## Background
A small survey firm maps fields and gravel pits where there is no runway. It needs a twin-motor fixed-wing UAV that comes in an estate car, is launched by hand and lands on its belly on grass. A workshop will build 10 a year.

## Goals
- Carry a 0.5 kg camera that looks straight down, including in a 3 g turn.
- Fly for 30 minutes with the camera at 14 m/s, and stay sound and controllable up to 20 m/s.
- Stall at no more than 10 m/s with the camera aboard, so that one person can throw it.
- Keep its balance when the camera is left out.
- Let a person make both propellers dead by hand on the ground while the electronics stay live for setting up.
- Let whatever wears on the grass be renewed without replacing the structure around it.

## Constraints
- Span: 2 m. Packed for the car, no piece is longer than 1.2 m.
- Mass: 2.5 kg with battery, without camera.
- Supply: 14.8 V, to suit the firm's chargers; 710 W for both motors together at full throttle.
- Camera fixing: four M3 holes, 35 by 50 mm apart, or one 1/4-20 tripod screw.
- Radios: control at 2.4 GHz and telemetry at 433 MHz. No antenna may stick out where grass can tear it off.
- Weather: dry, up to 35 °C.
- Cost: parts and shop work of no more than €2,500 each, without camera, at this volume.

## Design

**What the throw and the turn ask**

1. *Mass to design for.* The brief allows 3.0 kg at take-off. My estimate of this layout is 2.85 kg without camera or cables, so I size for 3.35 kg, or 32.9 N. A 3 g turn makes that 99 N. About 70% of it acts outboard of the nacelles; less those panels' own weight, the outer wings carry 62 N, 31 N a side.

2. *A wing slow enough to throw.* Span is given; a 225 mm chord makes 0.45 m². An ordinary section with a lift coefficient of 1.2 stalls at √(2 × 32.9 / (1.225 × 0.45 × 1.2)) = 10.0 m/s, with nothing in hand. The cambered S1223 section should reach 1.6, which gives 8.6 m/s. The price is a strong nose-down moment, so the elevator gets 22° each way.

**Where the length and the weight go**

3. *A pod and one boom.* Battery, electronics and camera fill a pod 130 mm wide. Carrying its 1.5 mm plywood walls on over the 286 mm to the tail, tapering to nothing, costs about 90 g (630 × 286 × 1.5 mm³ × 0.65 g/cm³ / 2). The tube over that length weighs 23 g. Two booms from the nacelles would need a second tube, clamp and bracket.

4. *Balance.* The camera sits 65 mm behind the leading edge, at 29% of the chord, where the aircraft is to balance. The 580 g battery rides in the nose, 234 mm ahead of that point, against the tail. It can slide 38 mm aft, which moves the balance by 580 × 38 / 3,350 = 6.6 mm.

5. *Tail size.* The tailplane is 530 by 175 mm, 571 mm behind the balance point. Its volume ratio is 0.0928 × 0.571 / (0.45 × 0.225) = 0.52, enough for a steady camera platform.

**A wing that comes apart**

6. *Joints outside the nacelles.* Splitting the wing in the middle would also pack, but the root carries 31 N × 0.584 m = 18.1 N m. At the nacelle's outer face it is 31 × 0.351 = 10.9 N m, and no motor supply lead crosses the joint. Each outer wing slides onto two 8.9 mm carbon joiners, and one screw from below locks it. The joiners see 10,900 / 2 / 42.7 mm³ = 128 MPa.

7. *Two spars.* Two 10 by 9 mm carbon tubes see 18,100 / 2 / 33.8 mm³ = 268 MPa at the root. One alone would see 536 MPa, and only the lock would stop an outer wing from turning about a single round joiner.

8. *Cores and skins.* Moulded glass or carbon wings need moulds that ten aircraft a year cannot repay within €2,500. I rout ribbed foam cores and bond 0.4 mm birch plywood to them, cut on the bias and bent hot. On the panels outside the pod, plywood on both faces closes the box against twist; across the nacelles the two spars and the plates carry it.

**Thrust without striking the ground**

9. *Motors.* Each takes 24 A at 14.8 V, 355 W, and turns a 317 mm propeller directly. Peak torque is 9.55 × 24 / 650 = 0.35 N m. At 18 N of static thrust each, the pair gives 36 N against 32.9 N of weight, so no reducer is needed. Two 5 × 11 × 5 mm ball bearings carry each shaft.

10. *Propeller size.* Level on its skids, the aircraft has 54 mm under the propellers. With a wing tip's shoe on the ground about 10 mm is left. A 356 mm propeller would dig in by 10 mm.

11. *Nacelles.* Two 4 mm plywood plates hang on the spars. The nylon motor mount has wedge-shaped tongues that thrust pulls tight in the plates. A 2 mm aluminium plate carries the motor and unscrews from the front.

**A pod for grass, hands and radio**

12. *Material.* Carbon would screen the antennas. Laser-cut plywood lets radio through and needs no tooling, so two dipoles and the telemetry whip sit inside. Nose, rear fairing and fittings are PA12, sintered from powder, because their shapes would otherwise need moulds.

13. *Landing.* Polycarbonate soles on foam pads are held by contact adhesive and peel off when worn. The level sole starts 54 mm ahead of the balance point, which I estimate to be 145 mm up. The aircraft therefore tips forward at 54 / 145 = 0.37 g, which grass can produce. A nylon guard and a foam bumper shield the battery. A low wing tip slides on a 1 mm polycarbonate shoe, held on the tip rib by the same adhesive. An aileron that is fully down reaches 14 mm below the leading edge. A shoe level with the tip's underside, at 4 mm, would let its corner drag, so the shoe's edge slopes down to 16 mm beside it.

14. *Launch.* Two finger wells in the belly hatch give the hand a keel to pinch and walls to push on.

15. *Cooling.* Air enters by five slots under the nose and leaves by three in the fairing.

**Moving and holding the tail**

16. *Boom.* Full tailplane lift at 20 m/s is 245 Pa × 0.093 m² × 0.8 = 18 N. At the fairing that bends the boom by 18 × 0.33 = 5.9 N m. A 16 mm tube of 7075-T6 with a 0.6 mm wall sees 5,900 / 108 = 55 MPa, and takes three drilled cross holes.

17. *Control torque.* The elevator asks most: 245 × 0.53 × 0.052² × 0.5 = 0.18 N m at 20 m/s. A servo rated at 0.2 N m, through a 13 mm arm and a 20 mm horn, gives 0.31 N m. All four drives use it.

**Power that can be cut by hand**

18. A red loop plug on the pod's right side breaks the plus lead to both motors and nothing else. Autopilot and servos are fed ahead of it. Each motor branch has a 30 A fuse.

19. Supply leads run between the wing spars, and tail leads run inside the boom. The wing's signal leads part at one root plug, with a slack loop; its supply leads are unplugged at the power board before the wing lifts off. Two hoses join the airspeed probe to its sensor, and both stay in the nose.

**Bought parts:** carbon tubes, motors, propellers, speed controllers, servos, hinge points, clevises, battery, autopilot, radios, connectors, screws and inserts.

**Making**
- Foam: wing, tail and control surfaces routed from both sides, hinge holes drilled in a jig; pads cut from sheet.
- Plywood: laser-cut, and the skins then bent hot; only the 12 mm front frame is routed, for its rebate.
- PA12: sintered, with inserts melted in.
- Polycarbonate: soles and tip shoes cut from 1 mm sheet, and the soles then bent.
- Boom: sawn, its three cross holes drilled in one jig so that the tail stands square.

**Assembly**
1. Glue the pod round its deck, beams and frames; add skids, fairing and boom clamp.
2. Bond plugs and tail bracket to the boom, draw the leads through and bolt the boom in.
3. Build tailplane and fin on the fin shoe; fix them with two screws from below.
4. Fit the power board and electronics.
5. Build the centre wing with its nacelles and motors; fix it with four M4 bolts.
6. Stick a shoe to the tip of each outer wing; slide the wings on and lock them; fit the propellers.
7. Fit camera, hatch, battery and nose. The loop plug goes in last.

**Service**
- Battery: two screws free the nose.
- Camera: four hatch screws, then two plate screws.
- Motor: four screws from the front and three phase plugs.

**Check against the brief**
- Span: met, 2,000 mm.
- Packed length: met; the fuselage with its tail is 1,016 mm, the centre wing 832 mm and an outer wing 719 mm.
- Mass of 2.5 kg: missed. The estimate is 2.85 kg before cables; the 580 g battery and the plywood skins weigh most on it. The skins are needed against twist, and a pack for just 30 minutes would save only 580 × (1 − 60 / 71) = 90 g, so I ask the firm: may the aircraft weigh 2.85 kg plus its cables? These must be weighed first, so that the firm agrees to a figure.
- 0.5 kg at 3 g: to be tested under load; spar stress as in 7. The view straight down, through a 40 mm glazed port in the hatch, is to be tested with the camera.
- Stall: to be tested; 8.6 m/s worked out. The open nacelles carry no wing section, which leaves 0.425 m²; in air at 35 °C (1.146 kg/m³) that makes 9.2 m/s, and cables will raise it slightly.
- 30 minutes: to be tested. At a lift-to-drag ratio of 8 and 50% drive efficiency, cruise takes about 120 W with electronics; 71 usable Wh last 35 minutes.
- 20 m/s: to be tested. Servo torque suffices; I estimate about 2° of twist at the tips.
- Balance without camera: to be tested on the bench.
- Dead propellers with live electronics: met.
- Renewable wear parts: met; the skids and the wing tips' shoes peel off, and the nose comes off.
- 14.8 V: met, by a 4S pack. 710 W: not shown. 2 × 24 × 14.8 = 710 W leaves nothing in hand, and a freshly charged pack gives 4 × 4.2 = 16.8 V, at which the motors draw more. The current must be measured at that voltage, and full throttle capped to suit.
- Camera fixing: met, both patterns: four M3 holes 35 by 50 mm apart, and a 6.6 mm hole for the 6.35 mm tripod screw.
- Antennas inside: met; radio range to be tested.
- Dry weather at 35 °C: cooling to be tested.
- Cost: not costed; parts and shop hours must be priced against the €2,500 before release. Plywood, routed foam and printed nylon serve it by avoiding moulds.

Two weak spots stay open. The aircraft can tip onto its nose: the level soles must start further forward, or the nose needs a skid of its own. Propeller clearance is small with a wing tip down, too small for uneven grass: the motors must sit higher or the propellers be smaller.

A third I can't accept with both propellers turning: the launch grip lies 49 mm behind the balance point, because the camera has the better place, so the nose can drop in the hand. The autopilot must therefore be set to keep the motors stopped until it senses that the aircraft has left the hand. That setting isn't in the model yet; whether the throw alone carries it that long is to be tested.

I won't release the aircraft until this hold is tested, the other open points above are settled and the firm has agreed to the mass.

design.py (build123d, millimetres) builds the pieces and their assembly, and ends with product, the parts list, where each made piece names the folder of its shop programs. Its other words: bodies: what moves as one, the first standing still; joins: how the copies of a body hold; joints: a tree, each at 0 in the pose drawn; loops: pins that close a linkage; cables: drawn only; order: each copy with the way it comes from, and how far; show: about six seconds of the product at work; carries: the load of its use; yearly: how many are made in a year; spec: the ratings, loads, sizes and flows of such a product; drives: what moves each axis; tools: tool points with their payload; balances: it walks, flies, swims or balances. Part 1 of 4:

FILE: design.py
"""Twin-motor pod-and-boom survey UAV: 2 m span, hand launch, belly landing, 0.5 kg of payload.

Aircraft coordinates: x toward the left tip, y aft from the wing's leading edge, z up from that edge.
"""

import math

from build123d import *


# ---------------------------------------------------------------- general
FIT = 0.1  # play a side round tenons, tubes and bonded inserts
SLIP = 0.15  # play a side in sintered sockets
GRIP = 0.02  # a side, on plugs in their sockets
M3_CLEAR, M4_CLEAR = 3.4, 4.5
INSERT_D, INSERT_L = 4, 4  # brass heat-set insert M3
T_NUT = (4.2, 4, 10, 0.8)  # M3: barrel and its length, flange and its thickness
WASHER = {3: (7, 3.2, 0.5), 6: (12, 6.4, 1.6)}  # ISO 7089
FLANGED = (4, 10, 9.2, 0.8)  # ISO 7380-2: thread, length, flange and its thickness
SKIN_T = 0.4  # birch aircraft plywood on both faces of the foam, cut on the bias: it closes the torsion box
CORE_RIB, BAY_L, BAY_R = 4, 72, 4.5  # foam ribs under the skins, their greatest pitch, and the bays' corners
SEAT_R = 4  # the ends of a blind spar seat keep the ball cutter's radius
ARC_FLAT = 0.5  # between two arcs of a section, where the skin's bends meet
SOCKET_D, SOCKET_L, PLUG_D, PLUG_L, PLUG_NOSE_D, PLUG_NOSE_L, PLUG_KEY = 11, 8, 8, 6, 6, 4.8, 2.5  # round keyed connectors

# ---------------------------------------------------------------- wing
HALF_SPAN, CHORD = 999, 225  # to the tip rib's outer face; the tip shoe makes up the 1000
# Selig S1223 with a trailing edge 2 thick
WING_TOP = [(12, 46), (57, 21), (122, -3), (680, -13), (123, -40)]  # from the nose aft: an arc's radius, and the slope at its end
WING_CHIN = [(1.5, -3.1), (6, -4.3)]
WING_TAIL = [(184, 10.2), (207, 5.9), (CHORD, -0.4)]
WING_SKIN_Y, WING_KNEE, WING_SLOPE, WING_HOLLOW_R = 11, (75, 6.1), 9, 500  # the underside: a flat, then an arc
SPARS = [(32, 13), (95, 15)]
SPAR_D, SPAR_BORE = 10, 9
JOINER_D, JOINER_BORE, JOINER_L = 8.9, 7, 200  # 9 mm tube, sanded to slide in the spars
JOINER_LEADS, JOINER_TIP = (8, -8), (10, 3, 6)  # the front joiner enters first; a tip's length, point and spigot
WING_BAYS = [(14, 24.8), (39.4, 87.6), (102.4, 148)]
WIRE_WAY, WIRE_WAY_D, WIRE_NOTCH = (46, 8), SOCKET_D, ((39.4, 52.6), 13.6)  # through the plates, and through the foam ribs
RIB_T = 2
# The tip shoe's outline in y and z: its lower edge passes under the wing's nose and under the aileron's corner at full throw
TIP_SHOE = [(0, 3), (24, 20), (104, 22), (190, 13), (222, 2), (225, -12), (221, -16), (6, -7), (0, -3)]
ROOT_T, ROOT_TOP, ROOT_BOTTOM, ROOT_RAMP = 2, 31, -26, (12, 34)
ROOT_HOLES = [((58, 84), (10, 24)), ((105, 135), (14, 22))]  # for lightness, inside the wing
WING_BOLTS, WING_PLAY, WING_LEAD_IN = [(55, -15), (190, -15)], 0.3, (2, 7)  # play a side between the root plates; bevel and its height
LOCK_X, LOCK_Y, LOCK_LUG = 17, 94, (22, -15)  # the lock screw, from the nacelle's middle; width and bottom of the joint rib's lug
CATCH, CATCH_HEAD = (17, 12, 3), (4, 20)  # reach, width and thickness of the tongue under the nacelle

# ---------------------------------------------------------------- nacelles and propeller drives
MOTOR_X, MOTOR_Z = 270, 13
NACELLE_W, NACELLE_H, NACELLE_T, NACELLE_Y = 56, 42, 4, (14, 146)
WEB_Y, WEB_T, WEB_TENON = 80, 4, (10, 24)
TRAY_T, TRAY_Y, TRAY_TENON, WEB_NOTCH = 4, (72, 112), (86, 106), (22, 10)
EAR_Y, EAR_T, FIREWALL_Y, FIREWALL_T, FIREWALL_BORE = 1, 3, 18, 5, 33
DOVETAIL_Z, DOVETAIL_NECK, DOVETAIL_ROOT = 10, 10, 14
MOUNT_SCREWS = (29, 33)
MOTOR_PLATE = (37, 41, 2)
MOTOR_D, MOTOR_L, MOTOR_BASE, MOTOR_SHAFT = 35, 22, 3.5, 5
MOTOR_HOLES = [(19, 45), (25, 135), (19, 225), (25, 315)]  # 35 mm class: four M3, 19 and 25 apart
MOTOR_LEADS, PHASE_D, PHASE_PITCH, LEAD_SLOT, BUSH_T = -12, 3, 3.1, (10.4, 5.2), 0.7  # the slot passes a bullet plug
BULLET, BULLET_PIN, BULLET_PITCH, PHASE_SAG = (4.8, 14), (3.5, 8), 6, 8  # 3.5 mm bullet plug in its sleeve
STATOR_D, STATOR_Z, STATOR_TUBE, TEETH, MAGNETS = 28, (6, 16), 13, 12, 14
BELL_WALL, BELL_END, COLLAR, DRIVE_FACE_R, VENT_R, VENTS, BASE_VENT_D = 1.3, 2.5, (3.5, 2), 8, 12, 6, 5
BEARING, BEARING_Z = (5, 11, 5), (1, 12)  # 685ZZ
PROP_D, PROP_PITCH, HUB_D, HUB_T, STUD_L = 317, 152, 22, 8, 17.5
BLADE = [(6, 14, 4), (22, 18, 3.6), (42, 19, 3.2), (68, 18, 2.6), (98, 15, 2), (130, 11, 1.4), (PROP_D / 2, 6, 0.8)]  # radius, chord, thickness
PROP_LEAN = {1: 6, -1: 0}
STUD_D = 6
ESC, ESC_Y, ESC_TAB, ESC_POLES, TIE_Y, TIE_W = (18, 36, 7), 92, (3.6, 5, 5), 4.4, 105, 3

# ---------------------------------------------------------------- pod
POD_W, POD_Y, POD_TOP, POD_BOTTOM, POD_T, FLOOR_T = 130, (-4, 227), -5, -190, 1.5, 2
FRAME_T, FRAME_REBATE, FRAME_RIM, FRAME_BAR, FRAME_R = 12, 3, 8, 28, 4
REAR_T, REAR_TOP, REAR_TABS, REAR_RIM = 3, -2, [(-66, -46), (-165, -135)], 8
DECK_Z, DECK_T, DECK_TABS, DECK_TENON = -84, 3, [(125, 150)], 30
DECK_HOLES = [((-56, 18), (138, 196)), ((-36, 18), (170, 216)), ((-56, -34), (16, 126)), ((33, 57), (27, 46)), ((-14, 14), (36, 90)),
              ((-18, 18), (108, 130)), ((-22, 22), (-62, 14))]  # for lightness and cables
TONGUE_Y, TONGUE_W, SHELF_Y, SHELF_W = -238, 58, -72, 88
BEAM_X, BEAM_T, BEAM_H, BEAM_TIP, BEAM_FLAT, BEAM_END = 27, 4, 18, 6, (-90, 128), 132
BEAM_TENONS = [(-165, -140), (-50, -30), (56, 78)]
PAYLOAD_Y, PAYLOAD_HOLES, TRIPOD_D = 65, (35, 50), 6.6  # at the balance point: four M3 in grommets, or one 1/4-20 tripod screw
PAYLOAD_PLATE, PAYLOAD_NOSE, PAYLOAD_WINDOWS = (66, (16, 126), 3), 6, [(22, 54), (76, 110)]  # width, ends and thickness
HOOK_Y, HOOK_LIP, GROMMET = (9, 26), 6, (6, 9, 1.5)  # the beams' hooks; a grommet's waist, flange and its thickness
BAR_Y, BAR, BAR_TENON, BAR_SCREWS = 120, (8, 7), 4, 28
LUG_W, LUG_T, LUG_Z, LUG_BOSS, LUG_INSERT = 32, 3, (-43, -3), (11, 7.5), (4, 6)
LUG_PEG = (5, 20, -35)  # a peg's diameter, pitch and height
STRIP = 6  # corner strips
SKID_X, SKID_T, SKID_H, SKID_Y, SKID_TENONS = 51, 10, 10, (-3, 227), [(45, 70), (160, 185)]
SOLE_T, SOLE_TOE, SOLE_RAMP, SOLE_R = 1, 2, 35, 12
HATCH, HATCH_Y, OPENING = (90, 190), 115, (76, 150)
HATCH_ROWS = [(50, 29), (36, 201)]  # pitch and y of the screws: the hatch fits one way only
NUT_STRIP = (16, 14, T_NUT[1] - FLOOR_T)  # longer than its pitch by, wide and thick
WELL, WELL_PLACE, WELL_R, WELL_WALL, WELL_FLANGE = (24, 42, 22), (25, 114), 8, 1, 3  # finger wells for the launch
NOSE_Y, NOSE_W, NOSE_Z, NOSE_R, NOSE_EDGE_R, NOSE_WALL = -249, 76, (-143, -57), 25, 16, 1.3
NOSE_CAP_WALL, NOSE_FLANGE, NOSE_BOSS = 2, (8, 2), (13, 10)
NOSE_SEAM, NOSE_LIP = 17, (1, 4)  # the top is bonded on under its edge radius
INLET_Y, INLETS, INLET, INLET_PITCH = -48, 5, (34, 4), 8  # cooling slots in the nose
PORT_D, WINDOW = 40, (46, 1.1)  # camera port in the hatch, and its glass
MAGNET_D, MAGNET_T, MAGNET_INSET, MAGNET_BOSS_L = 8, 5, 12, 8
PEGS, PEG_L, PEG_OUT, PEG_X, PEG_Z, PEG_MOUTH = (4, 5), 20, 9, 57, -100, 9  # two sizes: the nose fits one way only
NOSE_LUG, NOSE_LUG_Y, NOSE_LUG_LEAD, NOSE_SCREW = (10, 8), (-26, 9), 3, (32, 2)  # width and height; the screw's x and y
NOSE_PLUG, NOSE_LEAD_D = (46, -104), 5
GUARD_L, GUARD_WALL, GUARD_FRONT, GUARD_R, BUMPER, BUMPER_Z = 26, 1.2, 2, 6, (40, 42, 6), -105
FAIRING_Y, FAIRING_W, FAIRING_BOTTOM, FAIRING_R, FAIRING_WALL = 306, 62, -60, 10, 0.9
FAIRING_FLANGE, FAIRING_WEB_Z, FAIRING_BOSS_L = (6, 1.5), -50, 14
OUTLETS, OUTLET, OUTLET_PITCH, OUTLET_Z = 3, (36, 6), 14, -130
DATUM = SKID_H - POD_BOTTOM  # height of the leading edge over the ground

# ---------------------------------------------------------------- boom and tail
BOOM_D, BOOM_WALL, BOOM_Z, BOOM_Y = 16, 0.6, -28, (205, 654)
SLEEVE_D, CLAMP_FLANGE, CLAMP_SCREWS, BOOM_BOLT_Y = 22, (42, 36, 3), (32, 26), 212
CLAMP_BOSS, CLAMP_SLIT, BOOM_HOLE_D, LEAD_IN = (-13.5, 11.5), 1.2, 3.1, 0.7
BOOM_PLUG_L, BOOM_PLUG_LIP, BOOM_PLUG_BORE = 16, 1.5, 14
POST, POST_HOLE_D, POST_WEB = (5.6, 7, 3), 3.2, 1.2  # a post in the boom round each bolt: wide, long, and its pointed ends
TAIL_SCREW_Y, TAIL_BOSS_D, TAIL_BOSS_Z = (606, 646), 8, -14
TAIL_Y, TAIL_SPAN, TAIL_CHORD = 592, 530, 175
FIN_Y, FIN_Z, FIN_H, FIN_CHORD = 598, 18, 265, 148
# NACA 0012 as arcs (radius as a share of the chord, slope at its end) and a straight run to an edge 1.6 thick
FOIL = [(0.019, 35), (0.125, 14), (0.55, 5), (2.2, -5.6)]
TAIL_SPAR_D, TAIL_SPAR_BORE, TAIL_SPAR_Y, FIN_SPAR_Y, TAIL_TIP = 8, 7, 636, 625, 4
FIN_BOSS_D, FIN_SPAR_Z = 11, -12  # the fin's spar stands 30 deep in the shoe
HINGE_RIB, CENTRE_RIB, TAIL_NOSE_BAY, TAIL_BAY_WEB = 7, 18, 9, (2.5, 5)
TAIL_WIRE_Y = (664, 684)
BLOCK_W, BLOCK_BOTTOM, BLOCK_L, BLOCK_WALL = 24, -40, 42, 1.2
SADDLE_W, SADDLE_T, SADDLE_END = 52, 1.2, 702
SHOE_WALL, SHOE_TOP, SHOE_PROW = 1.4, 35, (3, 18)
SHOE_SLOTS = [(12, (19.5, 26.5)), (14, (39.5, 49)), (13, (59, 82)), (9, (84, 104))]  # width and ends, for lightness and cables

# ---------------------------------------------------------------- controls, all of them
HINGE_GAP, HINGE_LAND, END_GAP = 0.5, 2, 0.8
HINGE_D, HINGE_LEG = 3, 15
AILERON_HINGE, AILERON_DROOP, AILERON_THROW, AILERON_HINGES = (170, 15.3), 10, 15, (-145, -50, 50, 145)
# Up elevator holds the nose against the wing's camber and the high thrust line; the bevel stops it short of the rudder
ELEVATOR_Y, ELEVATOR_THROW, ELEVATOR_HINGES, ELEVATOR_HORN = 715, 22, (-190, 0, 190), -72
RUDDER_Y, RUDDER_THROW, RUDDER_HINGES, RUDDER_HORN = 704, 25, (-230, -140, -30), -64
HORN_L, HORN_T, HORN_BASE, HORN_BASE_Y, HORN_SEAT = 20, 1.6, (18, 14, 1.2), 10.5, -2.2
ARM_L, ARM_T = 13, 2
SERVO_X, SERVO_Y, SERVO_T = (3.5, 27), (-18, 5.5), 8  # about its output shaft
SERVO_LUG_X, SERVO_LUG_T, SERVO_LUG_OUT, SERVO_LEAD = 15, 2, 4.5, (2, -2)
SERVO_FRAME_X, SERVO_FRAME_Y, SERVO_FRAME_T, SERVO_INSERT = (9, 31), (-32, 16), 4, (2, 3)
SERVO_POCKET_X, POCKET_R, GROOVE_W = (-4, 31.1), 3.5, 8
POCKET_RIB, POCKET_WINDOW, COUPLING, COUPLING_X = 10, 24, (24, 4, 10), 50  # about the aileron's horn
WING_SERVO, TAIL_SERVO = (71.5, 12.4), (-40, -3.5)  # from the leading edge; from the hinge
ROD_D, ROD_R, ROD_OFFSET, ROD_LEG, ROD_THREAD = 2, 3, 4.5, 7.5, 10
CLEVIS_L, CLEVIS_W, CLEVIS_FORK, CLEVIS_D, CLEVIS_PIN = 20, 5, 11, 4.4, 1.5
KEEPER = (6, ROD_D, 1)  # a push-on star washer; its teeth are left off
ROD_SHORT = 14  # from the clevis pin to the rod's end

# ---------------------------------------------------------------- equipment, all of it
BATTERY, BATTERY_Y, STRAP_Y, STRAP_W, STRAP_T = (46, 138, 44), -169, (-187, -118), 20, 1
BATTERY_PAD, BATTERY_SLIDE = (40, 2), 38  # hook-and-loop tape: the pack is set up to 38 further aft to trim the balance
STRAP_SLOT, BALANCE_PLUG, BALANCE_PLACE = (2.5, 22), (15, 4, 8), (11, -104)  # JST-XH, five poles; x and z on the pack
BOARD, BOARD_R, BOARD_Y, BOARD_HOLES, BOARD_HOLE_D, SPACER_L = (86, 60, 1.6), 3, -39, (76, 50), 3.2, 5
XT60, XT60_PITCH, XT60_HOLE = (16, 8, 24), 7.2, 4.5  # the mated pair
XT60_SHROUD, XT60_BODY, XT60_NOSE = 12, 8, (14, 6, 7.8)
XT30, XT30_PITCH, XT30_HOLE = (10, 5, 16), 5, 2.7
POWER_PLUGS = {"battery": (-22, -22, 0), "right": (-24, 22.5, 0), "left": (-5, 22.5, 180)}
ARMING_PADS, ARMING_PITCH, ARMING_HOLE = (-27, 2), 8.8, 3  # the arming loop is soldered through the board
BOARD_PLUG, RAIL_PLUG, FEED_PLUG = (13, 25), (26, 19), (38, 13.5)
FEED, FEED_PITCH, FEED_HOLE = (5.8, 7.4, 10), 2.5, 1  # JST-XH, two poles
AUTOPILOT, AUTOPILOT_Y, PAD_T = (50, 81.5, 15.5), 63, 4
SERVO_PLUG, SIGNAL_PLUG, PLUG_DEPTH = (2.5, 14, 7.6), (9, 4, 8), 4
CHANNELS = {"right motor": -10.5, "right aileron": -7, "elevator": -3.5, "rudder": 0, "left aileron": 3.5,
            "left motor": 7, "camera": 10.5, "rail": 14}
PORTS = {"power": (12, 32), "radio": (12, 47), "receiver": (12, 62), "gnss": (12, 77), "airspeed": (-12, 39)}
MODULES = {"radio": ((50, 26, 11), (0, -225)), "gnss": ((36, 36, 12), (37, 180)),
           "airspeed": ((20, 24, 8), (-22, -135)), "receiver": ((22, 36, 9), (45, 68))}  # size, x and y
ROOT_SOCKET, ROOT_PLUG, ROOT_PLACE, PAYLOAD_SOCKET = (22, 8, 10), (18, 4, 10), (45, 18), (50, 146)
WHIP, WHIP_PLACE, SMA, SMA_NUT = (8, 90), (-48, 210), (6.35, 9), (8, 2)  # 433 MHz helical whip on an SMA bulkhead jack, 1/4-36
DIPOLE, DIPOLES = (40, 6, 1), [(110, -50, 0), (145, -58, 90)]  # 2.4 GHz, square to each other on the pod's side: y, z and angle
PITOT, PITOT_D, PITOT_OUT, PITOT_L, PITOT_SPIGOT, HOSE_PITCH = (-148, -122), 6, 24, 45, (8, 3), 4
PITOT_PAD = (18, 4, 50.5)  # on the nose's right side: diameter, thickness, and its face from the middle
ARMING, ARMING_SCREWS, ARMING_FLANGE, ARMING_L, ARMING_DEPTH, ARMING_OUT = (185, -60), 26, (34, 14, 4), 13, 8, 10

# ---------------------------------------------------------------- cables and the lanes they lie in, all of them
MAIN_D, BRANCH_D, SIGNAL_D, CORE_D, COAX_D, HOSE_D = 4, 3.2, 1.5, 1, 1.8, 3
BOOM_LANES, RADIO_LANE, HEADER_LANE, FEED_LANE = (-4.3, 4.3), 34, 28.5, 55.5  # x
PACK_LEADS = ((-6, -114, -40), (-12, -122, -46))  # x and z on the pack, x beside the tongue
ARMING_LANE, ARMING_HEIGHTS, WHIP_LANE = -52, (-52, -56.5), (-35, -63)  # x; z; x and z
POWER_LANE_Z, RAIL_LANE_Z, RADIO_LANE_Z, DECK_LANE_Z, ROOT_LANE_Z = -26, -44, -49, -54, -64
ROOT_LEADS = {"left aileron": (38, 54), "left motor": (42.5, 55), "right aileron": (47.5, 65), "right motor": (52, 72)}  # x at the plug, y in the wing
SLACK, SLACK_Y = 40, (30.5, 42.5)  # the loop that lets the wing lift off before it is unplugged

# ---------------------------------------------------------------- sizes that follow
POD_IN = POD_W / 2 - POD_T
ROOT_X = POD_IN + ROOT_T
NACELLE_IN = NACELLE_W / 2 - NACELLE_T
NACELLE_BOTTOM = MOTOR_Z - NACELLE_H / 2
JOINT_X = MOTOR_X + NACELLE_W / 2
INNER_L = MOTOR_X - NACELLE_W / 2 - ROOT_X
OUTER_L = (HALF_SPAN - JOINT_X) / 2 - RIB_T
SEAM_X = (HALF_SPAN + JOINT_X) / 2
AILERON_X = SEAM_X + OUTER_L / 2
SIDE_Y = POD_Y[0] + FRAME_T - FRAME_REBATE
NOSE_SHOULDER = NOSE_Y + 0.9 * NOSE_R
NOSE_SLOPE = math.degrees(math.atan((POD_TOP - NOSE_Z[1]) / (POD_Y[0] - NOSE_Y)))
FLOOR_Z = POD_BOTTOM + FLOOR_T
DECK_UNDER = DECK_Z - DECK_T
BOARD_Z = DECK_Z + SPACER_L
BATTERY_Z = DECK_UNDER - BATTERY_PAD[1] - BATTERY[2]
BATTERY_END = BATTERY_Y + BATTERY[1] / 2
MOTOR_Y = FIREWALL_Y - MOTOR_PLATE[2]
TRAY_Z = NACELLE_BOTTOM + TRAY_T
AUTOPILOT_Z = DECK_Z + PAD_T
MAGNET_SPOTS = [(s * (POD_W / 2 - MAGNET_INSET), POD_TOP - MAGNET_INSET) for s in (1, -1)]
PEG_SPOTS = [(PEG_X, PEG_Z), (-PEG_X, PEG_Z)]
NOSE_SCREWS = [(s * NOSE_SCREW[0], NOSE_SCREW[1]) for s in (1, -1)]
NOSE_LUG_Z = (POD_BOTTOM + FRAME_RIM, POD_BOTTOM + FRAME_RIM + NOSE_LUG[1])
HATCH_SCREWS = [(s * pitch / 2, y) for pitch, y in HATCH_ROWS for s in (1, -1)]
BEAM_UNDER = DECK_UNDER - BEAM_H
BLOCK_END = BOOM_Y[1] + SOCKET_L
ESC_FRONT = ESC_Y - ESC[1] / 2
WING_POCKET = (ROD_OFFSET + SERVO_POCKET_X[1], WING_SERVO[1] + SERVO_LUG_T / 2 + SERVO_FRAME_T)  # half its length, and its floor
SERVO_SCREWS = [(SERVO_LUG_X, SERVO_Y[0] - SERVO_LUG_OUT), (SERVO_LUG_X, SERVO_Y[1] + SERVO_LUG_OUT)]
UP = (Align.CENTER, Align.CENTER, Align.MIN)
DOWN = (Align.CENTER, Align.CENTER, Align.MAX)
CUT = Mode.SUBTRACT


def polar(r, degrees):
    return r * math.cos(math.radians(degrees)), r * math.sin(math.radians(degrees))


def grid(size, x=0, y=0):
    """The four corners of a hole pattern."""
    return [(x + a * size[0] / 2, y + b * size[1] / 2) for a in (1, -1) for b in (1, -1)]


def patch(xs, ys, r=0, grow=0):
    """A rectangle between two x and two y, with corner radius r."""
    w, h = abs(xs[1] - xs[0]) + 2 * grow, abs(ys[1] - ys[0]) + 2 * grow
    with BuildSketch() as sketch:
        with Locations((sum(xs) / 2, sum(ys) / 2)):
            RectangleRounded(w, h, r) if r else Rectangle(w, h)
    return sketch.sketch


def about(half, middle=0):
    return middle - half, middle + half


def across(y):
    """The plane square to the fuselage at y; it looks forward, and sketches on it take x and z."""
    return Plane.XZ.offset(-y)


# ================================================================ aerofoil sections (sketch x: aft, sketch y: up)
# A contour is a list of runs (start, slope, length, radius): flats, whose radius is 0, and arcs that turn clockwise.
def slope_on(run, s):
    return run[1] - (math.degrees(s / run[3]) if run[3] else 0)


def on_run(run, s, lift=0.0):
    """The point s along a run, lift to its left."""
    start, slope, _, radius = run
    chord = 2 * radius * math.sin(s / radius / 2) if radius else s
    return start + Vector(polar(chord, (slope + slope_on(run, s)) / 2)) + Vector(polar(lift, slope_on(run, s) + 90))


def reach(run, y):
    """How far along a run y lies, within the run's ends."""
    start, slope, length, radius = run
    slope, aft = math.radians(slope), y - start.X
    s = radius * (slope - math.asin(min(max(math.sin(slope) - aft / radius, -1), 1))) if radius else aft / math.cos(slope)
    return min(max(s, 0), length)


def between(runs, y0, y1):
    parts = [(run, reach(run, y0), reach(run, y1)) for run in runs]
    return [(on_run(run, a), slope_on(run, a), b - a, run[3]) for run, a, b in parts if b - a > 1e-4]


def contour(arcs, end, start=(0, 0), slope=90, lead=0):
    """A flat of length lead, then arcs with a short flat after each, and straight on up to y = end."""
    runs = [(Vector(start), slope, lead, 0)]
    for radius, to in arcs:
        runs.append((on_run(runs[-1], runs[-1][2]), runs[-1][1], radius * math.radians(runs[-1][1] - to), radius))
        runs.append((on_run(runs[-1], runs[-1][2]), to, ARC_FLAT, 0))
    return between([*runs[:-1], (*runs[-1][:2], end, 0)], start[0], end)


def ends(runs, lift=0.0):
    return on_run(runs[0], 0, lift), on_run(runs[-1], runs[-1][2], lift)


def drawn(runs, lift=0.0):
    with BuildLine() as line:
        for run in runs:
            points = [on_run(run, share * run[2], lift) for share in (0, 0.5, 1)]
            ThreePointArc(*points) if run[3] else Line(points[0], points[2])
    return line.line


def faired(runs, lift=0.0):
    """The nose's arc, and the rest of the contour as one smooth curve: the foam under a skin."""
    points = [on_run(run, run[2] * k / 10, lift) for run in runs[2:] if run[2] > ARC_FLAT + FIT for k in range(10)]
    with BuildLine() as line:
        add(drawn(runs[:1], lift))
        Spline(ends(runs[:1], lift)[1], *points[1:], ends(runs, lift)[1], tangent_scalars=(1, 1),
               tangents=[polar(1, runs[1][1]), polar(1, slope_on(runs[-1], runs[-1][2]))])
    return line.line


def layer(runs, t):
    """The section of a sheet of thickness t that lies left of a contour, or right of it if t is negative."""
    with BuildSketch() as section:
        with BuildLine():
            add(drawn(runs))
            add(drawn(runs, t))
            for edge in zip(ends(runs), ends(runs, t)):
                Line(*edge)
        make_face()
    return section.sketch


WING_BACK = contour(WING_TOP, CHORD)
WING_FLAT = (WING_KNEE[0] - WING_SKIN_Y) / math.cos(math.radians(WING_SLOPE))
WING_BELLY = contour([(WING_HOLLOW_R, 0)], CHORD, tuple(Vector(WING_KNEE) - Vector(polar(WING_FLAT, WING_SLOPE))), WING_SLOPE, WING_FLAT)[:2]


def wing_section(lift=0.0):
    """The foam's section; with lift, that of a rib, which stands level with the top skin."""
    (start, crest), (nose, edge) = ends(WING_BELLY), ends(WING_BACK, lift)
    with BuildSketch() as section:
        with BuildLine():
            add(faired(WING_BACK, lift))
            Spline(nose, *WING_CHIN, start, tangents=[(0, -1), polar(1, WING_SLOPE)], tangent_scalars=(1, 1))
            add(drawn(WING_BELLY))
            Spline(crest, *WING_TAIL, tangents=[(1, 0), polar(1, -23)], tangent_scalars=(1, 1))
            Line(WING_TAIL[-1], edge)
        make_face()
    return section.sketch


def foil_back(chord):
    return contour([(share * chord, slope) for share, slope in FOIL], chord)


def foil_section(chord, lift=0.0):
    """The symmetric tail section, grown by lift all round."""
    edge = ends(foil_back(chord), lift)[1]
    with BuildSketch() as section:
        with BuildLine():
            add(faired(foil_back(chord), lift))
            mirror(about=Plane.XZ)
            Line(edge, (edge.X, -edge.Y))
        make_face()
    return section.sketch


def ahead_of(section, y):
    with BuildSketch() as sketch:
        add(section)
        add(patch((-CHORD, y), about(CHORD)), mode=Mode.INTERSECT)
    return sketch.sketch


def flap_section(section, hinge, throw, droop=0):
    """What lies behind the hinge, bevelled for its throw, about the hinge and levelled by its droop."""
    y, z = polar(CHORD, 90 - throw)
    with BuildSketch() as sketch:
        add(section.moved(Location((-hinge[0], -hinge[1]))))
        Polygon((0, HINGE_LAND / 2), (0, -HINGE_LAND / 2), (y, -z - HINGE_LAND / 2), (CHORD, 0), (y, z + HINGE_LAND / 2),
                align=None, mode=Mode.INTERSECT)
    return sketch.sketch.rotate(Axis.Z, droop)


def bays(start, end):
    """Equal bays from one x to another, with ribs between them."""
    count = math.ceil((end - start) / BAY_L)
    pitch = (end - start + CORE_RIB) / count
    return [(start + k * pitch, start + (k + 1) * pitch - CORE_RIB) for k in range(count)]


def skin(runs, t, xs, openings=(), under=False):
    """A sheet that is bent to a contour, from one x to another; under turns the contour upside down. Openings are sketches in plan."""
    with BuildPart() as sheet:
        extrude(Plane.YZ.offset(xs[0]) * layer(runs, t), xs[1] - xs[0], dir=(1, 0, 0))
        for opening in openings:
            extrude(opening, CHORD, both=True, mode=CUT)
        if under:
            mirror(about=Plane.XY, mode=Mode.REPLACE)
    return sheet.part


def slot_section(centre, d):
    """A round-topped seat for a tube, open below."""
    with BuildSketch() as sketch:
        add(patch(about(d / 2 + FIT, centre[0]), (-20, centre[1])))
        with Locations(centre):
            Circle(d / 2 + FIT)
    return sketch.sketch


def blind(section, xs):
    """The section from one x to another, its ends rounded as the ball cutter leaves them."""
    with BuildPart() as room:
        extrude(Plane.YZ.offset(xs[0]) * section, xs[1] - xs[0], dir=(1, 0, 0))
        rims = [e for end in room.faces().filter_by(Axis.X) for e in end.edges()]
        fillet([e for e in rims if e.center().Z > -19], SEAT_R)
    return room.part


def hinge_planes(stations, y, z=0, droop=0):
    """A plane at each hinge point's pivot; it looks aft along the point's legs."""
    return [Plane((x, y, z), x_dir=(1, 0, 0), z_dir=(0, *polar(1, -droop))) for x in stations]


# ================================================================ wing
def wing_bays(length, servo=0):
    """The bays that run right through a panel; servo is half the length of the block that seats one."""
    half = length / 2 - CORE_RIB
    rows = [bays(-half, half)] * len(WING_BAYS)
    if servo:
        rows[1] = [*bays(-half, -servo), about(POCKET_WINDOW / 2), *bays(servo, half)]
    return [patch(xs, ys, BAY_R) for ys, row in zip(WING_BAYS, rows) for xs in row]


def wing_core(length, section, servo=0):
    """A routed core: nose, spar webs, ribs and trailing edge, with two spar seats and a way for the cables"""
    with BuildPart() as panel:
        extrude(Plane.YZ * section, length / 2, both=True)
        for room in [*(slot_section(c, SPAR_D) for c in SPARS), patch(WIRE_NOTCH[0], (-20, WIRE_NOTCH[1]))]:
            extrude(Plane.YZ * room, length, both=True, mode=CUT)
        for bay in wing_bays(length, servo):
            extrude(bay, CHORD, both=True, mode=CUT)
    return panel.part


def make_centre_panel():
    return wing_core(2 * POD_IN, wing_section())


def make_inner_panel():
    return wing_core(INNER_L, wing_section())


def make_middle_panel():
    return wing_core(OUTER_L, wing_section())


def tip_section():
    return ahead_of(wing_section(), AILERON_HINGE[0] - HINGE_GAP)


SERVO_BLOCK, AILERON_LEAD = WING_POCKET[0] + POCKET_RIB, WING_SERVO[0] + SERVO_LEAD[0]


def aileron_pockets():
    """The servo's frame lies on the pocket's floor, against its inboard end; either end serves, for the left or the right wing."""
    return [patch(about(WING_POCKET[0]), WING_BAYS[1], POCKET_R), patch(about(SERVO_BLOCK + GROOVE_W), about(GROOVE_W / 2, AILERON_LEAD), POCKET_R)]


def make_tip_panel():
    with BuildPart() as panel:
        add(wing_core(OUTER_L, tip_section(), SERVO_BLOCK))
        for room in aileron_pockets():
            extrude(Plane.XY.offset(WING_POCKET[1]) * room, CHORD, dir=(0, 0, -1), mode=CUT)
        with Locations(*hinge_planes(AILERON_HINGES, *AILERON_HINGE, AILERON_DROOP)):
            Cylinder(HINGE_D / 2 + FIT / 2, 2 * HINGE_LEG + 2, mode=CUT)
    return panel.part


def wing_window(side):
    """Where the aileron servo and the coupling of its lead show through the outer skin."""
    horn = AILERON_X - SEAM_X
    with BuildSketch() as sketch:
        add(patch([side * (horn - ROD_OFFSET - x) for x in SERVO_POCKET_X], WING_BAYS[1], POCKET_R))
        add(patch((side * (horn - SERVO_X[1]), side * (horn - COUPLING_X - COUPLING[0] / 2 - POCKET_R)), about(GROOVE_W / 2, AILERON_LEAD), POCKET_R))
    return sketch.sketch


def make_inner_skin():
    return skin(WING_BELLY, -SKIN_T, about(INNER_L / 2))


def make_left_skin():
    return skin(WING_BELLY, -SKIN_T, about(OUTER_L), [wing_window(1)])


def make_right_skin():
    return skin(WING_BELLY, -SKIN_T, about(OUTER_L), [wing_window(-1)])


TIP_BACK, AILERON_BACK = between(WING_BACK, 0, AILERON_HINGE[0] - 2 * HINGE_GAP), between(WING_BACK, AILERON_HINGE[0] + HINGE_LAND, CHORD)


def make_centre_top_skin():
    return skin(WING_BACK, SKIN_T, about(POD_IN))


def make_inner_top_skin():
    return skin(WING_BACK, SKIN_T, about(INNER_L / 2))


def make_middle_top_skin():
    return skin(WING_BACK, SKIN_T, about(OUTER_L / 2))


def make_tip_top_skin():
    return skin(TIP_BACK, SKIN_T, about(OUTER_L / 2))


def make_aileron_skin():
    return skin(AILERON_BACK, SKIN_T, about(OUTER_L / 2 - END_GAP))


def make_tip_rib():
    with BuildPart() as rib:
        with BuildSketch():
            add(wing_section(SKIN_T))
            with Locations(*SPARS):
                Circle(SPAR_D / 2 + FIT, mode=CUT)
        extrude(amount=RIB_T, dir=(0, 0, 1))
    return rib.part


def make_tip_shoe():
    """A low wing tip slides on its edge. A worn one is peeled off the tip rib, and a new one stuck on"""
    with BuildPart() as shoe:
        with BuildSketch():
            Polygon(*TIP_SHOE, align=None)
        extrude(amount=SOLE_T, dir=(0, 0, 1))
    return shoe.part


def make_joint_rib():
    """The outer wing's root; its lug takes the catch"""
    with BuildPart() as rib:
        with BuildSketch():
            add(wing_section(SKIN_T))
            add(patch(about(LOCK_LUG[0] / 2, LOCK_Y), (LOCK_LUG[1], SPARS[1][1]), 3))
            add(patch(about(CATCH[1] / 2, LOCK_Y), (NACELLE_BOTTOM - CATCH[2], NACELLE_BOTTOM), grow=FIT), mode=CUT)
            with Locations(*SPARS):
                Circle(SPAR_D / 2 + FIT, mode=CUT)
            with Locations(WIRE_WAY):
                Circle(PLUG_D / 2 + FIT, mode=CUT)
        extrude(amount=RIB_T, dir=(0, 0, 1))
    return rib.part


def make_wing_catch():
    """x runs outboard from the wing's joint. Its tongue slides under the nacelle, where the lock screw goes in from below"""
    with BuildPart() as catch:
        with BuildSketch():
            add(patch((-CATCH[0], RIB_T), about(CATCH[1] / 2)))
            add(patch((RIB_T, RIB_T + CATCH_HEAD[0]), about(CATCH_HEAD[1] / 2)))
            with Locations((LOCK_X - NACELLE_W / 2, 0)):
                Circle(M3_CLEAR / 2, mode=CUT)
        extrude(amount=-CATCH[2])
        chamfer(catch.faces().sort_by(Axis.X)[0].edges().sort_by(Axis.Z)[-1], CATCH[2] / 2)
    return catch.part


def make_joiner_tip():
    """It leads the joiner into the outer spar, and shields the ends of both tubes"""
    length, point, spigot = JOINER_TIP
    with BuildPart() as tip:
        Cone(JOINER_D / 2 - SLIP, point / 2, length, align=UP)
        Cylinder(JOINER_BORE / 2 - FIT, spigot, align=DOWN)
        chamfer(tip.faces().sort_by(Axis.Z)[0].edges(), 0.5)
    return tip.part


WING_SEAT = [(ROOT_RAMP[0], POD_TOP), (ROOT_RAMP[1], ROOT_BOTTOM), (POD_Y[1], ROOT_BOTTOM)]  # where wing and pod part


def make_root_plate():
    rear = POD_Y[1] - WING_PLAY
    with BuildPart() as plate:
        with BuildSketch():
            Polygon((POD_Y[0], POD_TOP), *WING_SEAT[:2], (rear, ROOT_BOTTOM), (rear, ROOT_TOP), (POD_Y[0], ROOT_TOP), align=None)
            with Locations(*SPARS):
                Circle(SPAR_D / 2 + FIT, mode=CUT)
            with Locations(*WING_BOLTS):
                Circle(M4_CLEAR / 2, mode=CUT)
            with Locations(WIRE_WAY):  # cable way
                Circle(WIRE_WAY_D / 2, mode=CUT)
            for ys, zs in ROOT_HOLES:
                add(patch(ys, zs, 3), mode=CUT)
        extrude(amount=ROOT_T)
    return plate.part


def tube(d, bore, length):
    with BuildPart() as stock:
        Cylinder(d / 2, length, align=UP)
        Cylinder(bore / 2, length, align=UP, mode=CUT)
    return stock.part


def plug_nose(grow=0.0):
    with BuildSketch() as sketch:
        Circle(PLUG_NOSE_D / 2 + grow)
        add(patch((PLUG_KEY + grow, PLUG_NOSE_D), about(PLUG_NOSE_D)), mode=CUT)
    return sketch.sketch


def round_socket():
    """Keyed panel socket, its mouth on z = 0. Those of wings and nose mate as these slide home."""
    with BuildPart() as socket:
        Cylinder(SOCKET_D / 2 - FIT / 2, SOCKET_L, align=DOWN)
        extrude(plug_nose(FIT), PLUG_NOSE_L + 2 * FIT, dir=(0, 0, -1), mode=CUT)
    return socket.part


def round_plug():
    with BuildPart() as plug:
        Cylinder(PLUG_D / 2, PLUG_L, align=UP)
        extrude(plug_nose(), PLUG_NOSE_L, dir=(0, 0, -1))
        chamfer(plug.faces().sort_by(Axis.Z)[0].edges(), 0.4)
    return plug.part


# ================================================================ nacelles
def dovetail(grow=0.0):
    ends = ((NACELLE_Y[0], DOVETAIL_NECK / 2 + grow), (FIREWALL_Y + FIREWALL_T + grow, DOVETAIL_ROOT / 2 + grow))
    with BuildSketch() as sketch:
        Polygon(*[(y, DOVETAIL_Z - h) for y, h in ends], *[(y, DOVETAIL_Z + h) for y, h in ends[::-1]], align=None)
    return sketch.sketch


def make_nacelle_plate():
    with BuildPart() as plate:
        with BuildSketch():
            add(patch(NACELLE_Y, about(NACELLE_H / 2, MOTOR_Z)))
            add(dovetail(FIT), mode=CUT)
            add(patch((WEB_Y, WEB_Y + WEB_T), WEB_TENON, grow=1.5 * FIT), mode=CUT)
            add(patch((TRAY_TENON[0] - FIT, TRAY_TENON[1] + FIT), (NACELLE_BOTTOM, TRAY_Z)), mode=CUT)
            with Locations(*SPARS):
                Circle(SPAR_D / 2 + FIT, mode=CUT)
            with Locations(WIRE_WAY):
                Circle(WIRE_WAY_D / 2, mode=CUT)
        extrude(amount=NACELLE_T)
    return plate.part


def make_nacelle_web():
    """It stands on the tray; the speed controller and its cooling air pass through the notch"""
    with BuildPart() as web:
        with BuildSketch():
            add(patch(about(NACELLE_IN), (TRAY_Z, NACELLE_BOTTOM + NACELLE_H)))
            add(patch(about(NACELLE_W / 2), WEB_TENON))
            add(patch(about(WEB_NOTCH[0] / 2), (NACELLE_BOTTOM, WEB_NOTCH[1]), 2), mode=CUT)
        extrude(amount=WEB_T)
    return web.part


def make_nacelle_tray():
    """The bay ahead of it is open below, where fingers reach the phase plugs. The outer of its two holes takes the lock screw's nut"""
    with BuildPart() as tray:
        with BuildSketch():
            add(patch(about(NACELLE_IN), TRAY_Y))
            add(patch(about(NACELLE_W / 2), TRAY_TENON))
            with Locations((0, TIE_Y)), GridLocations(ESC[0] + TRAY_T, 0, 2, 1):
                Rectangle(TRAY_T, TIE_W + 2, mode=CUT)
            with Locations((0, LOCK_Y)), GridLocations(2 * LOCK_X, 0, 2, 1):
                Circle(T_NUT[0] / 2, mode=CUT)
        extrude(amount=TRAY_T)
    return tray.part


def make_motor_mount():
    rear = FIREWALL_Y + FIREWALL_T
    with BuildPart() as mount:
        with BuildSketch(Plane.XY.offset(NACELLE_BOTTOM)):
            add(patch(about(NACELLE_IN), (EAR_Y, rear)))
            add(patch(about(NACELLE_IN - EAR_T), (EAR_Y, FIREWALL_Y)), mode=CUT)
        extrude(amount=NACELLE_H)
        for x in (NACELLE_IN, -NACELLE_W / 2):
            extrude(Plane.YZ.offset(x) * dovetail(), NACELLE_T, dir=(1, 0, 0))
        with BuildSketch(across(rear)):
            with Locations((0, MOTOR_Z)):
                Circle(FIREWALL_BORE / 2)
            with Locations(*grid(MOUNT_SCREWS, y=MOTOR_Z)):
                Circle(INSERT_D / 2)
        extrude(amount=FIREWALL_T, mode=CUT)
    return mount.part


def motor_holes():
    return [polar(pitch / 2, angle) for pitch, angle in MOTOR_HOLES]


def base_vents():
    return [polar(VENT_R, angle) for angle in (0, 90, 180)]


def lead_slot(grow=0.0):
    with BuildSketch() as sketch:
        with Locations((0, MOTOR_LEADS)):
            SlotOverall(LEAD_SLOT[0] + 2 * grow, LEAD_SLOT[1] + 2 * grow)
    return sketch.sketch


def make_motor_plate():
    with BuildPart() as plate:
        with BuildSketch():
            RectangleRounded(*MOTOR_PLATE[:2], 3)
            Circle(5, mode=CUT)  # clears the shaft's collar
            with Locations(*motor_holes(), *grid(MOUNT_SCREWS)):
                Circle(M3_CLEAR / 2, mode=CUT)
            with Locations(*base_vents()):  # the motor's cooling air leaves through them
                Circle(BASE_VENT_D / 2 + 0.5, mode=CUT)
            add(lead_slot(BUSH_T + FIT / 2), mode=CUT)
        extrude(amount=MOTOR_PLATE[2])
    return plate.part


def make_lead_bush():
    """Keeps the phase leads off the motor plate's edge; its flange lies on the plate's rear face."""
    with BuildPart() as bush:
        extrude(lead_slot(BUSH_T), MOTOR_PLATE[2] - 2 * FIT)
        extrude(lead_slot(1.5 * BUSH_T), -BUSH_T)
        extrude(lead_slot(), MOTOR_PLATE[2], both=True, mode=CUT)
    return bush.part


def make_motor_stator():
    """Base, bearing tube and toothed core; z runs forward from the mounting face."""
    with BuildPart() as stator:
        Cylinder(MOTOR_D / 2, MOTOR_BASE, align=UP)
        chamfer(stator.edges().sort_by(Axis.Z)[0], 1)
        Cylinder(STATOR_TUBE / 2, BEARING_Z[1] + BEARING[2], align=UP)
        with BuildSketch(Plane.XY.offset(STATOR_Z[0])):
            Circle(STATOR_D / 2)
            Circle(STATOR_D / 2 - 1, mode=CUT)
            with PolarLocations(STATOR_D / 2, TEETH, 180 / TEETH):
                Rectangle(3, 1.6, mode=CUT)
            with PolarLocations(10, TEETH):
                Rectangle(7.4, 1.8)
        extrude(amount=STATOR_Z[1] - STATOR_Z[0])
        Cylinder(BEARING[1] / 2 - 1, MOTOR_L, align=UP, mode=CUT)
        for z in (0, BEARING_Z[1]):
            with Locations((0, 0, z)):
                Cylinder(BEARING[1] / 2, BEARING[2] + BEARING_Z[0], align=UP, mode=CUT)
        with BuildSketch():
            with Locations(*motor_holes()):
                Circle(1.5)
            add(lead_slot())
            with Locations(*base_vents()):
                Circle(BASE_VENT_D / 2)
        extrude(amount=MOTOR_BASE, mode=CUT)
    return stator.part


def make_motor_winding():
    """Twelve coils and the ring of their end connections."""
    with BuildPart() as winding:
        with Locations((0, 0, sum(STATOR_Z) / 2)), PolarLocations(10.4, TEETH):
            Box(4.6, 4.1, STATOR_Z[1] - STATOR_Z[0] + 3.4)
            Box(4.6, 1.8, STATOR_Z[1] - STATOR_Z[0], mode=CUT)
        with BuildSketch(Plane.XY.offset(MOTOR_BASE + 0.4)):
            Circle(12.5)
            Circle(10, mode=CUT)
        extrude(amount=1)
    return winding.part


def make_motor_bell():
    """Can, fourteen magnets, shaft with its collar, and the M6 propeller stud."""
    r, top, lip, shaft, stud, end = MOTOR_D / 2, MOTOR_L - 1, MOTOR_BASE + 0.5, MOTOR_SHAFT / 2 - 0.02, STUD_D / 2, MOTOR_L + STUD_L
    rear, front, roof = BEARING_Z[0] - FIT, BEARING_Z[1] + BEARING[2] + FIT, top - BELL_END
    with BuildPart() as bell:
        with BuildSketch(Plane.XZ):
            Polygon((0, -COLLAR[1]), (COLLAR[0], -COLLAR[1]), (COLLAR[0], rear), (shaft, rear), (shaft, front), (COLLAR[0], front), (COLLAR[0], roof),
                    (r - BELL_WALL, roof), (r - BELL_WALL, lip), (r, lip), (r, top - 1.5), (r - 1.5, top), (DRIVE_FACE_R, top),
                    (DRIVE_FACE_R, MOTOR_L), (stud, MOTOR_L), (stud, end - 0.6), (stud - 0.6, end), (0, end), align=None)
        revolve(axis=Axis.Z)
        with Locations((0, 0, STATOR_Z[0])), PolarLocations(STATOR_D / 2 + 1.4, MAGNETS):
            Box(2, 5, STATOR_Z[1] - STATOR_Z[0], align=UP)
        with Locations((0, 0, top)), PolarLocations(VENT_R, VENTS):
            Cylinder(3, BELL_END, align=DOWN, mode=CUT)
    return bell.part


def make_propeller():
    """Right-handed, two blades; z runs forward from the hub's drive face."""
    with BuildPart() as propeller:
        for turn in (0, 180):
            for r, chord, thickness in BLADE:
                twist = min(math.degrees(math.atan(PROP_PITCH / (2 * math.pi * r))), 16 + r / 2)
                station = Rot(0, 0, turn) * Pos(r, 0, HUB_T / 2) * Rot(twist, 0, 0)
                with BuildSketch(Plane(station * Plane.YZ.location)):
                    with BuildLine():
                        ThreePointArc((-chord / 2, 0), (0, 0.7 * thickness), (chord / 2, 0))
                        ThreePointArc((chord / 2, 0), (0, -0.3 * thickness), (-chord / 2, 0))
                    make_face()
            loft()
        Cylinder(HUB_D / 2, HUB_T, align=UP)
        Cylinder((STUD_D + FIT) / 2, HUB_T, align=UP, mode=CUT)
    return propeller.part


def make_speed_controller():
    """Three bullet sockets in its front face, and the supply's two tabs above them."""
    with BuildPart() as controller:
        Box(*ESC, align=UP)
        fillet(controller.edges().filter_by(Axis.Y), 1.5)
        with Locations((0, (ESC_TAB[1] - ESC[1]) / 2, ESC[2])), GridLocations(ESC_POLES, 0, 2, 1):
            Box(*ESC_TAB, align=UP)
        with Locations(across(-ESC[1] / 2)), Locations((0, ESC[2] / 2)), GridLocations(BULLET_PITCH, 0, 3, 1):
            Cylinder(BULLET_PIN[0] / 2 - GRIP, BULLET_PIN[1] + 0.5, align=DOWN, mode=CUT)
    return controller.part


def make_phase_plug():
    with BuildPart() as plug:
        Cylinder(BULLET_PIN[0] / 2, BULLET_PIN[1], align=DOWN)
        chamfer(plug.faces().sort_by(Axis.Z)[0].edges(), 0.6)
        Cylinder(BULLET[0] / 2, BULLET[1], align=UP)
    return plug.part


def band(width, height, breadth, t):
    """A strap or tie that is drawn tight round width by height."""
    with BuildPart() as loop:
        with BuildSketch(Plane.XZ):
            RectangleRounded(width + 2 * t, height + 2 * t, t)
            Rectangle(width, height, mode=CUT)
        extrude(amount=breadth / 2, both=True)
    return loop.part


# ================================================================ pod
def frame_windows():
    """The openings above and below the front frame's cross bar, less the corners that hold the magnets."""
    half = POD_W / 2 - FRAME_RIM
    with BuildSketch() as sketch:
        add(patch(about(half), (DECK_UNDER, POD_TOP - FRAME_RIM)))
        add(patch(about(half), (POD_BOTTOM + FRAME_RIM, DECK_UNDER - FRAME_BAR)))
        for x, z in MAGNET_SPOTS:
            add(patch(about(MAGNET_D + 1, x), about(MAGNET_D + 1, z)), mode=CUT)
        fillet(sketch.vertices(), FRAME_R - 0.5)
    return sketch.sketch


def beam_notch(x):
    """It ends in a cross slot, which clears the beam's corners"""
    with BuildSketch() as sketch:
        add(patch(about(BEAM_T / 2 + FIT, x), (DECK_UNDER - BEAM_H, DECK_UNDER + 8), 1.6))
        with Locations((x, DECK_UNDER - BEAM_H + 1.6)):
            SlotOverall(BEAM_T + 2 * FIT + 3.2, 3.2)
    return sketch.sketch

def make_front_frame():
    """z runs forward from its rear face. Sides and floor lie in its rebate."""
    with BuildPart() as frame:
        with BuildSketch():
            add(patch(about(POD_W / 2), (POD_BOTTOM, POD_TOP)))
            add(frame_windows(), mode=CUT)
            for x in (BEAM_X, -BEAM_X):
                add(beam_notch(x), mode=CUT)
            for place, d in zip(PEG_SPOTS, PEGS):
                with Locations(place):
                    Circle((d + FIT) / 2, mode=CUT)
            with Locations(NOSE_PLUG):
                Circle(SOCKET_D / 2, mode=CUT)
        extrude(amount=FRAME_T)
        with BuildSketch():
            add(patch(about(POD_W / 2), (POD_BOTTOM, POD_TOP)))
            add(patch(about(POD_IN), (FLOOR_Z, POD_TOP)), mode=CUT)
        extrude(amount=FRAME_REBATE, mode=CUT)
        with Locations(*[(x, z, FRAME_T) for x, z in MAGNET_SPOTS]):
            Cylinder(MAGNET_D / 2 + FIT, MAGNET_T, align=DOWN, mode=CUT)
        with Locations(*[(x, POD_BOTTOM, POD_Y[0] + FRAME_T - y) for x, y in NOSE_SCREWS]):
            Cylinder(M3_CLEAR / 2, 4 * FRAME_RIM, rotation=(90, 0, 0), mode=CUT)
    return frame.part


def make_rear_frame():
    """Above the sides it is eased and tapered, and leads the root plates down."""
    inner, head = POD_IN - REAR_RIM, POD_IN - WING_PLAY
    edge = [(POD_IN, FLOOR_Z), (POD_IN, ROOT_BOTTOM - 2), (head, ROOT_BOTTOM), (head, REAR_TOP - WING_LEAD_IN[1]), (head - WING_LEAD_IN[0], REAR_TOP)]
    with BuildPart() as frame:
        with BuildSketch():
            Polygon(*edge, *[(-x, z) for x, z in edge[::-1]], align=None)
            for zs in REAR_TABS:
                add(patch(about(POD_W / 2), zs))
            add(patch(about(DECK_TENON / 2), (POD_BOTTOM, FLOOR_Z)))
            add(patch(about(DECK_TENON / 2), (DECK_UNDER, DECK_Z), grow=FIT), mode=CUT)
            add(patch(about(inner), (FLOOR_Z + REAR_RIM, DECK_UNDER - REAR_RIM), 12), mode=CUT)
            add(patch(about(inner), (DECK_Z + 8, FAIRING_WEB_Z - 6), 8), mode=CUT)
            with Locations((0, BOOM_Z)):
                Circle(BOOM_D / 2 + 2 * FIT, mode=CUT)
            with Locations(*grid(CLAMP_SCREWS, y=BOOM_Z)):
                Circle(M3_CLEAR / 2, mode=CUT)
        extrude(amount=REAR_T)
    return frame.part


def side_outline():
    with BuildSketch() as sketch:
        Polygon((SIDE_Y, POD_BOTTOM), (POD_Y[1], POD_BOTTOM), *WING_SEAT[::-1], (SIDE_Y, POD_TOP), align=None)
        for zs in REAR_TABS:
            add(patch((POD_Y[1] - REAR_T, POD_Y[1]), zs, grow=FIT), mode=CUT)
        for ys in DECK_TABS:
            add(patch(ys, (DECK_UNDER, DECK_Z), grow=FIT), mode=CUT)
        with Locations(*[(y, LUG_PEG[2]) for y, _ in WING_BOLTS]), GridLocations(LUG_PEG[1], 0, 2, 1):
            Circle(LUG_PEG[0] / 2 + FIT, mode=CUT)
    return sketch.sketch


def make_left_side():
    with BuildPart() as side:
        extrude(side_outline(), POD_T, dir=(0, 0, 1))
    return side.part


def make_right_side():
    """It carries the arming socket"""
    with BuildPart() as side:
        with BuildSketch():
            add(side_outline())
            with Locations(ARMING):
                Rectangle(XT60[0] + 1, XT60[1] + 1, mode=CUT)
                with GridLocations(ARMING_SCREWS, 0, 2, 1):
                    Circle(M3_CLEAR / 2, mode=CUT)
        extrude(amount=POD_T)
    return side.part


def make_wing_lug():
    """About its bolt; z runs inward from the pod's side. Two pegs locate it, and its bevel leads the root plate down"""
    bottom, seat, peg, top = (z - WING_BOLTS[0][1] for z in (LUG_Z[0], ROOT_BOTTOM, LUG_PEG[2], LUG_Z[1]))
    edge = [(LUG_W / 2, bottom), (LUG_W / 2, seat - 4), (LUG_BOSS[0] / 2 + 2, 0), (LUG_BOSS[0] / 2, top)]
    with BuildPart() as lug:
        with BuildSketch():
            Polygon(*edge, *[(-x, y) for x, y in edge[::-1]], align=None)
        extrude(amount=LUG_T)
        Cylinder(LUG_BOSS[0] / 2, LUG_BOSS[1], align=UP)
        with BuildSketch(Plane.YZ):
            Polygon((seat - 1, 0), (top, 0), (top, WING_LEAD_IN[0]), (top - WING_LEAD_IN[1], WING_PLAY), (seat, WING_PLAY), align=None)
        extrude(amount=LUG_W, both=True, mode=CUT)
        with Locations((0, peg)), GridLocations(LUG_PEG[1], 0, 2, 1):
            Cylinder(LUG_PEG[0] / 2, POD_T, align=DOWN)
        Cylinder(M4_CLEAR / 2, LUG_BOSS[1], align=UP, mode=CUT)
        with Locations((0, 0, LUG_BOSS[1])):
            Cylinder((LUG_INSERT[0] + 1) / 2, LUG_INSERT[1], align=DOWN, mode=CUT)
    return lug.part


def nut_strip(pitch):
    """Holds two T-nuts, and makes up the floor to the length of their barrels."""
    with BuildPart() as strip:
        with BuildSketch():
            RectangleRounded(pitch + NUT_STRIP[0], NUT_STRIP[1], 3)
            with GridLocations(pitch, 0, 2, 1):
                Circle(T_NUT[0] / 2, mode=CUT)
        extrude(amount=NUT_STRIP[2])
    return strip.part


def make_nut_strip():
    return nut_strip(HATCH_ROWS[0][0])


def make_rear_nut_strip():
    return nut_strip(HATCH_ROWS[1][0])


def make_deck():
    """Avionics shelf; its tongue reaches into the nose, with the battery under it and the power board on it."""
    front, rear = POD_Y[0] + FRAME_T, POD_Y[1] - REAR_T
    with BuildPart() as deck:
        with BuildSketch():
            add(patch(about(TONGUE_W / 2), (TONGUE_Y, front)))
            add(patch(about(SHELF_W / 2), (SHELF_Y, rear), 4))
            add(patch(about(POD_IN), (front, rear)))
            add(patch(about(DECK_TENON / 2), (rear, POD_Y[1])))
            for ys in DECK_TABS:
                add(patch(about(POD_W / 2), ys))
            for ys in BEAM_TENONS:
                for x in (BEAM_X, -BEAM_X):
                    add(patch(about(BEAM_T / 2, x), ys, grow=FIT), mode=CUT)
            with Locations(*grid(BOARD_HOLES, y=BOARD_Y)):
                Circle(M3_CLEAR / 2, mode=CUT)
            with Locations(*[(s * (BATTERY[0] + STRAP_SLOT[0]) / 2, y) for s in (1, -1) for y in STRAP_Y]):
                Rectangle(*STRAP_SLOT, mode=CUT)
            for xs, ys in DECK_HOLES:
                add(patch(xs, ys, 6), mode=CUT)
            with Locations(PAYLOAD_SOCKET):
                Circle(SOCKET_D / 2, mode=CUT)
            with Locations(WHIP_PLACE):
                Circle(SMA[0] / 2 + FIT, mode=CUT)
        extrude(amount=DECK_T)
    return deck.part


def make_beam():
    """Drawn down from the deck's underside. The payload plate slides into its hook."""
    throat = -BEAM_H - PAYLOAD_PLATE[2] - 2 * FIT
    with BuildPart() as beam:
        with BuildSketch():
            Polygon((TONGUE_Y, 0), (TONGUE_Y, -BEAM_TIP), *[(y, -BEAM_H) for y in BEAM_FLAT], (BEAM_END, -BEAM_TIP), (BEAM_END, 0), align=None)
            Polygon((HOOK_Y[0], -BEAM_H), (HOOK_Y[0], throat - HOOK_LIP), (HOOK_Y[1], throat - HOOK_LIP), (HOOK_Y[1], throat - 1.5),
                    (HOOK_Y[1] - 3, throat), (PAYLOAD_PLATE[1][0], throat), (PAYLOAD_PLATE[1][0], -BEAM_H), align=None)
            for ys in BEAM_TENONS:
                add(patch(ys, (0, DECK_T)))
            add(patch(about(BAR[0] / 2, BAR_Y), (BAR[1] - BAR_TENON - BEAM_H, BAR[1] - BEAM_H), grow=FIT), mode=CUT)
        extrude(amount=BEAM_T)
    return beam.part


def make_payload_bar():
    """Tenoned into both beams, flush with their lower edges; it takes the payload plate's two screws"""
    with BuildPart() as bar:
        Box(2 * BEAM_X - BEAM_T, *BAR, align=UP)
        with Locations((0, 0, BAR[1])):
            Box(2 * BEAM_X + BEAM_T, BAR[0], BAR_TENON, align=DOWN)
            with GridLocations(BAR_SCREWS, 0, 2, 1):
                Cylinder(INSERT_D / 2, INSERT_L, align=DOWN, mode=CUT)
                Cylinder(M3_CLEAR / 2, BAR[1], align=DOWN, mode=CUT)
    return bar.part


def make_payload_plate():
    """The payload is bolted to it on the bench. Its nose centres it between the hooks"""
    width, ys, t = PAYLOAD_PLATE
    nose = BEAM_X - BEAM_T / 2 - 3 * FIT
    edge = [(nose - 3, ys[0] - PAYLOAD_NOSE), (nose, ys[0] - 3), (nose, ys[0]), (width / 2, ys[0]), (width / 2, ys[1] - 26), (nose - 2, ys[1])]
    with BuildPart() as plate:
        with BuildSketch():
            Polygon(*edge, *[(-x, y) for x, y in edge[::-1]], align=None)
            with Locations(*grid(PAYLOAD_HOLES, y=PAYLOAD_Y)):
                Circle(GROMMET[0] / 2, mode=CUT)
            with Locations((0, PAYLOAD_Y)):
                Circle(TRIPOD_D / 2, mode=CUT)
            with Locations((0, BAR_Y)), GridLocations(BAR_SCREWS, 0, 2, 1):
                Circle(M3_CLEAR / 2, mode=CUT)
            for window in PAYLOAD_WINDOWS:
                add(patch(about(PAYLOAD_HOLES[0] / 2 - GROMMET[1]), window, 5), mode=CUT)
        extrude(amount=t)
    return plate.part


def make_grommet():
    waist, flange, t = GROMMET
    with BuildPart() as grommet:
        Cylinder(waist / 2, PAYLOAD_PLATE[2], align=UP)
        with Locations((0, 0, -t), (0, 0, PAYLOAD_PLATE[2])):
            Cylinder(flange / 2, t, align=UP)
        Cylinder(M3_CLEAR / 2, 4 * PAYLOAD_PLATE[2], mode=CUT)
    return grommet.part


GUARD_ROOM = (about(TONGUE_W / 2 + FIT), (BATTERY_Z - 3 * FIT, DECK_Z + FIT))
GUARD_TOP = GUARD_ROOM[1][1] + GUARD_WALL
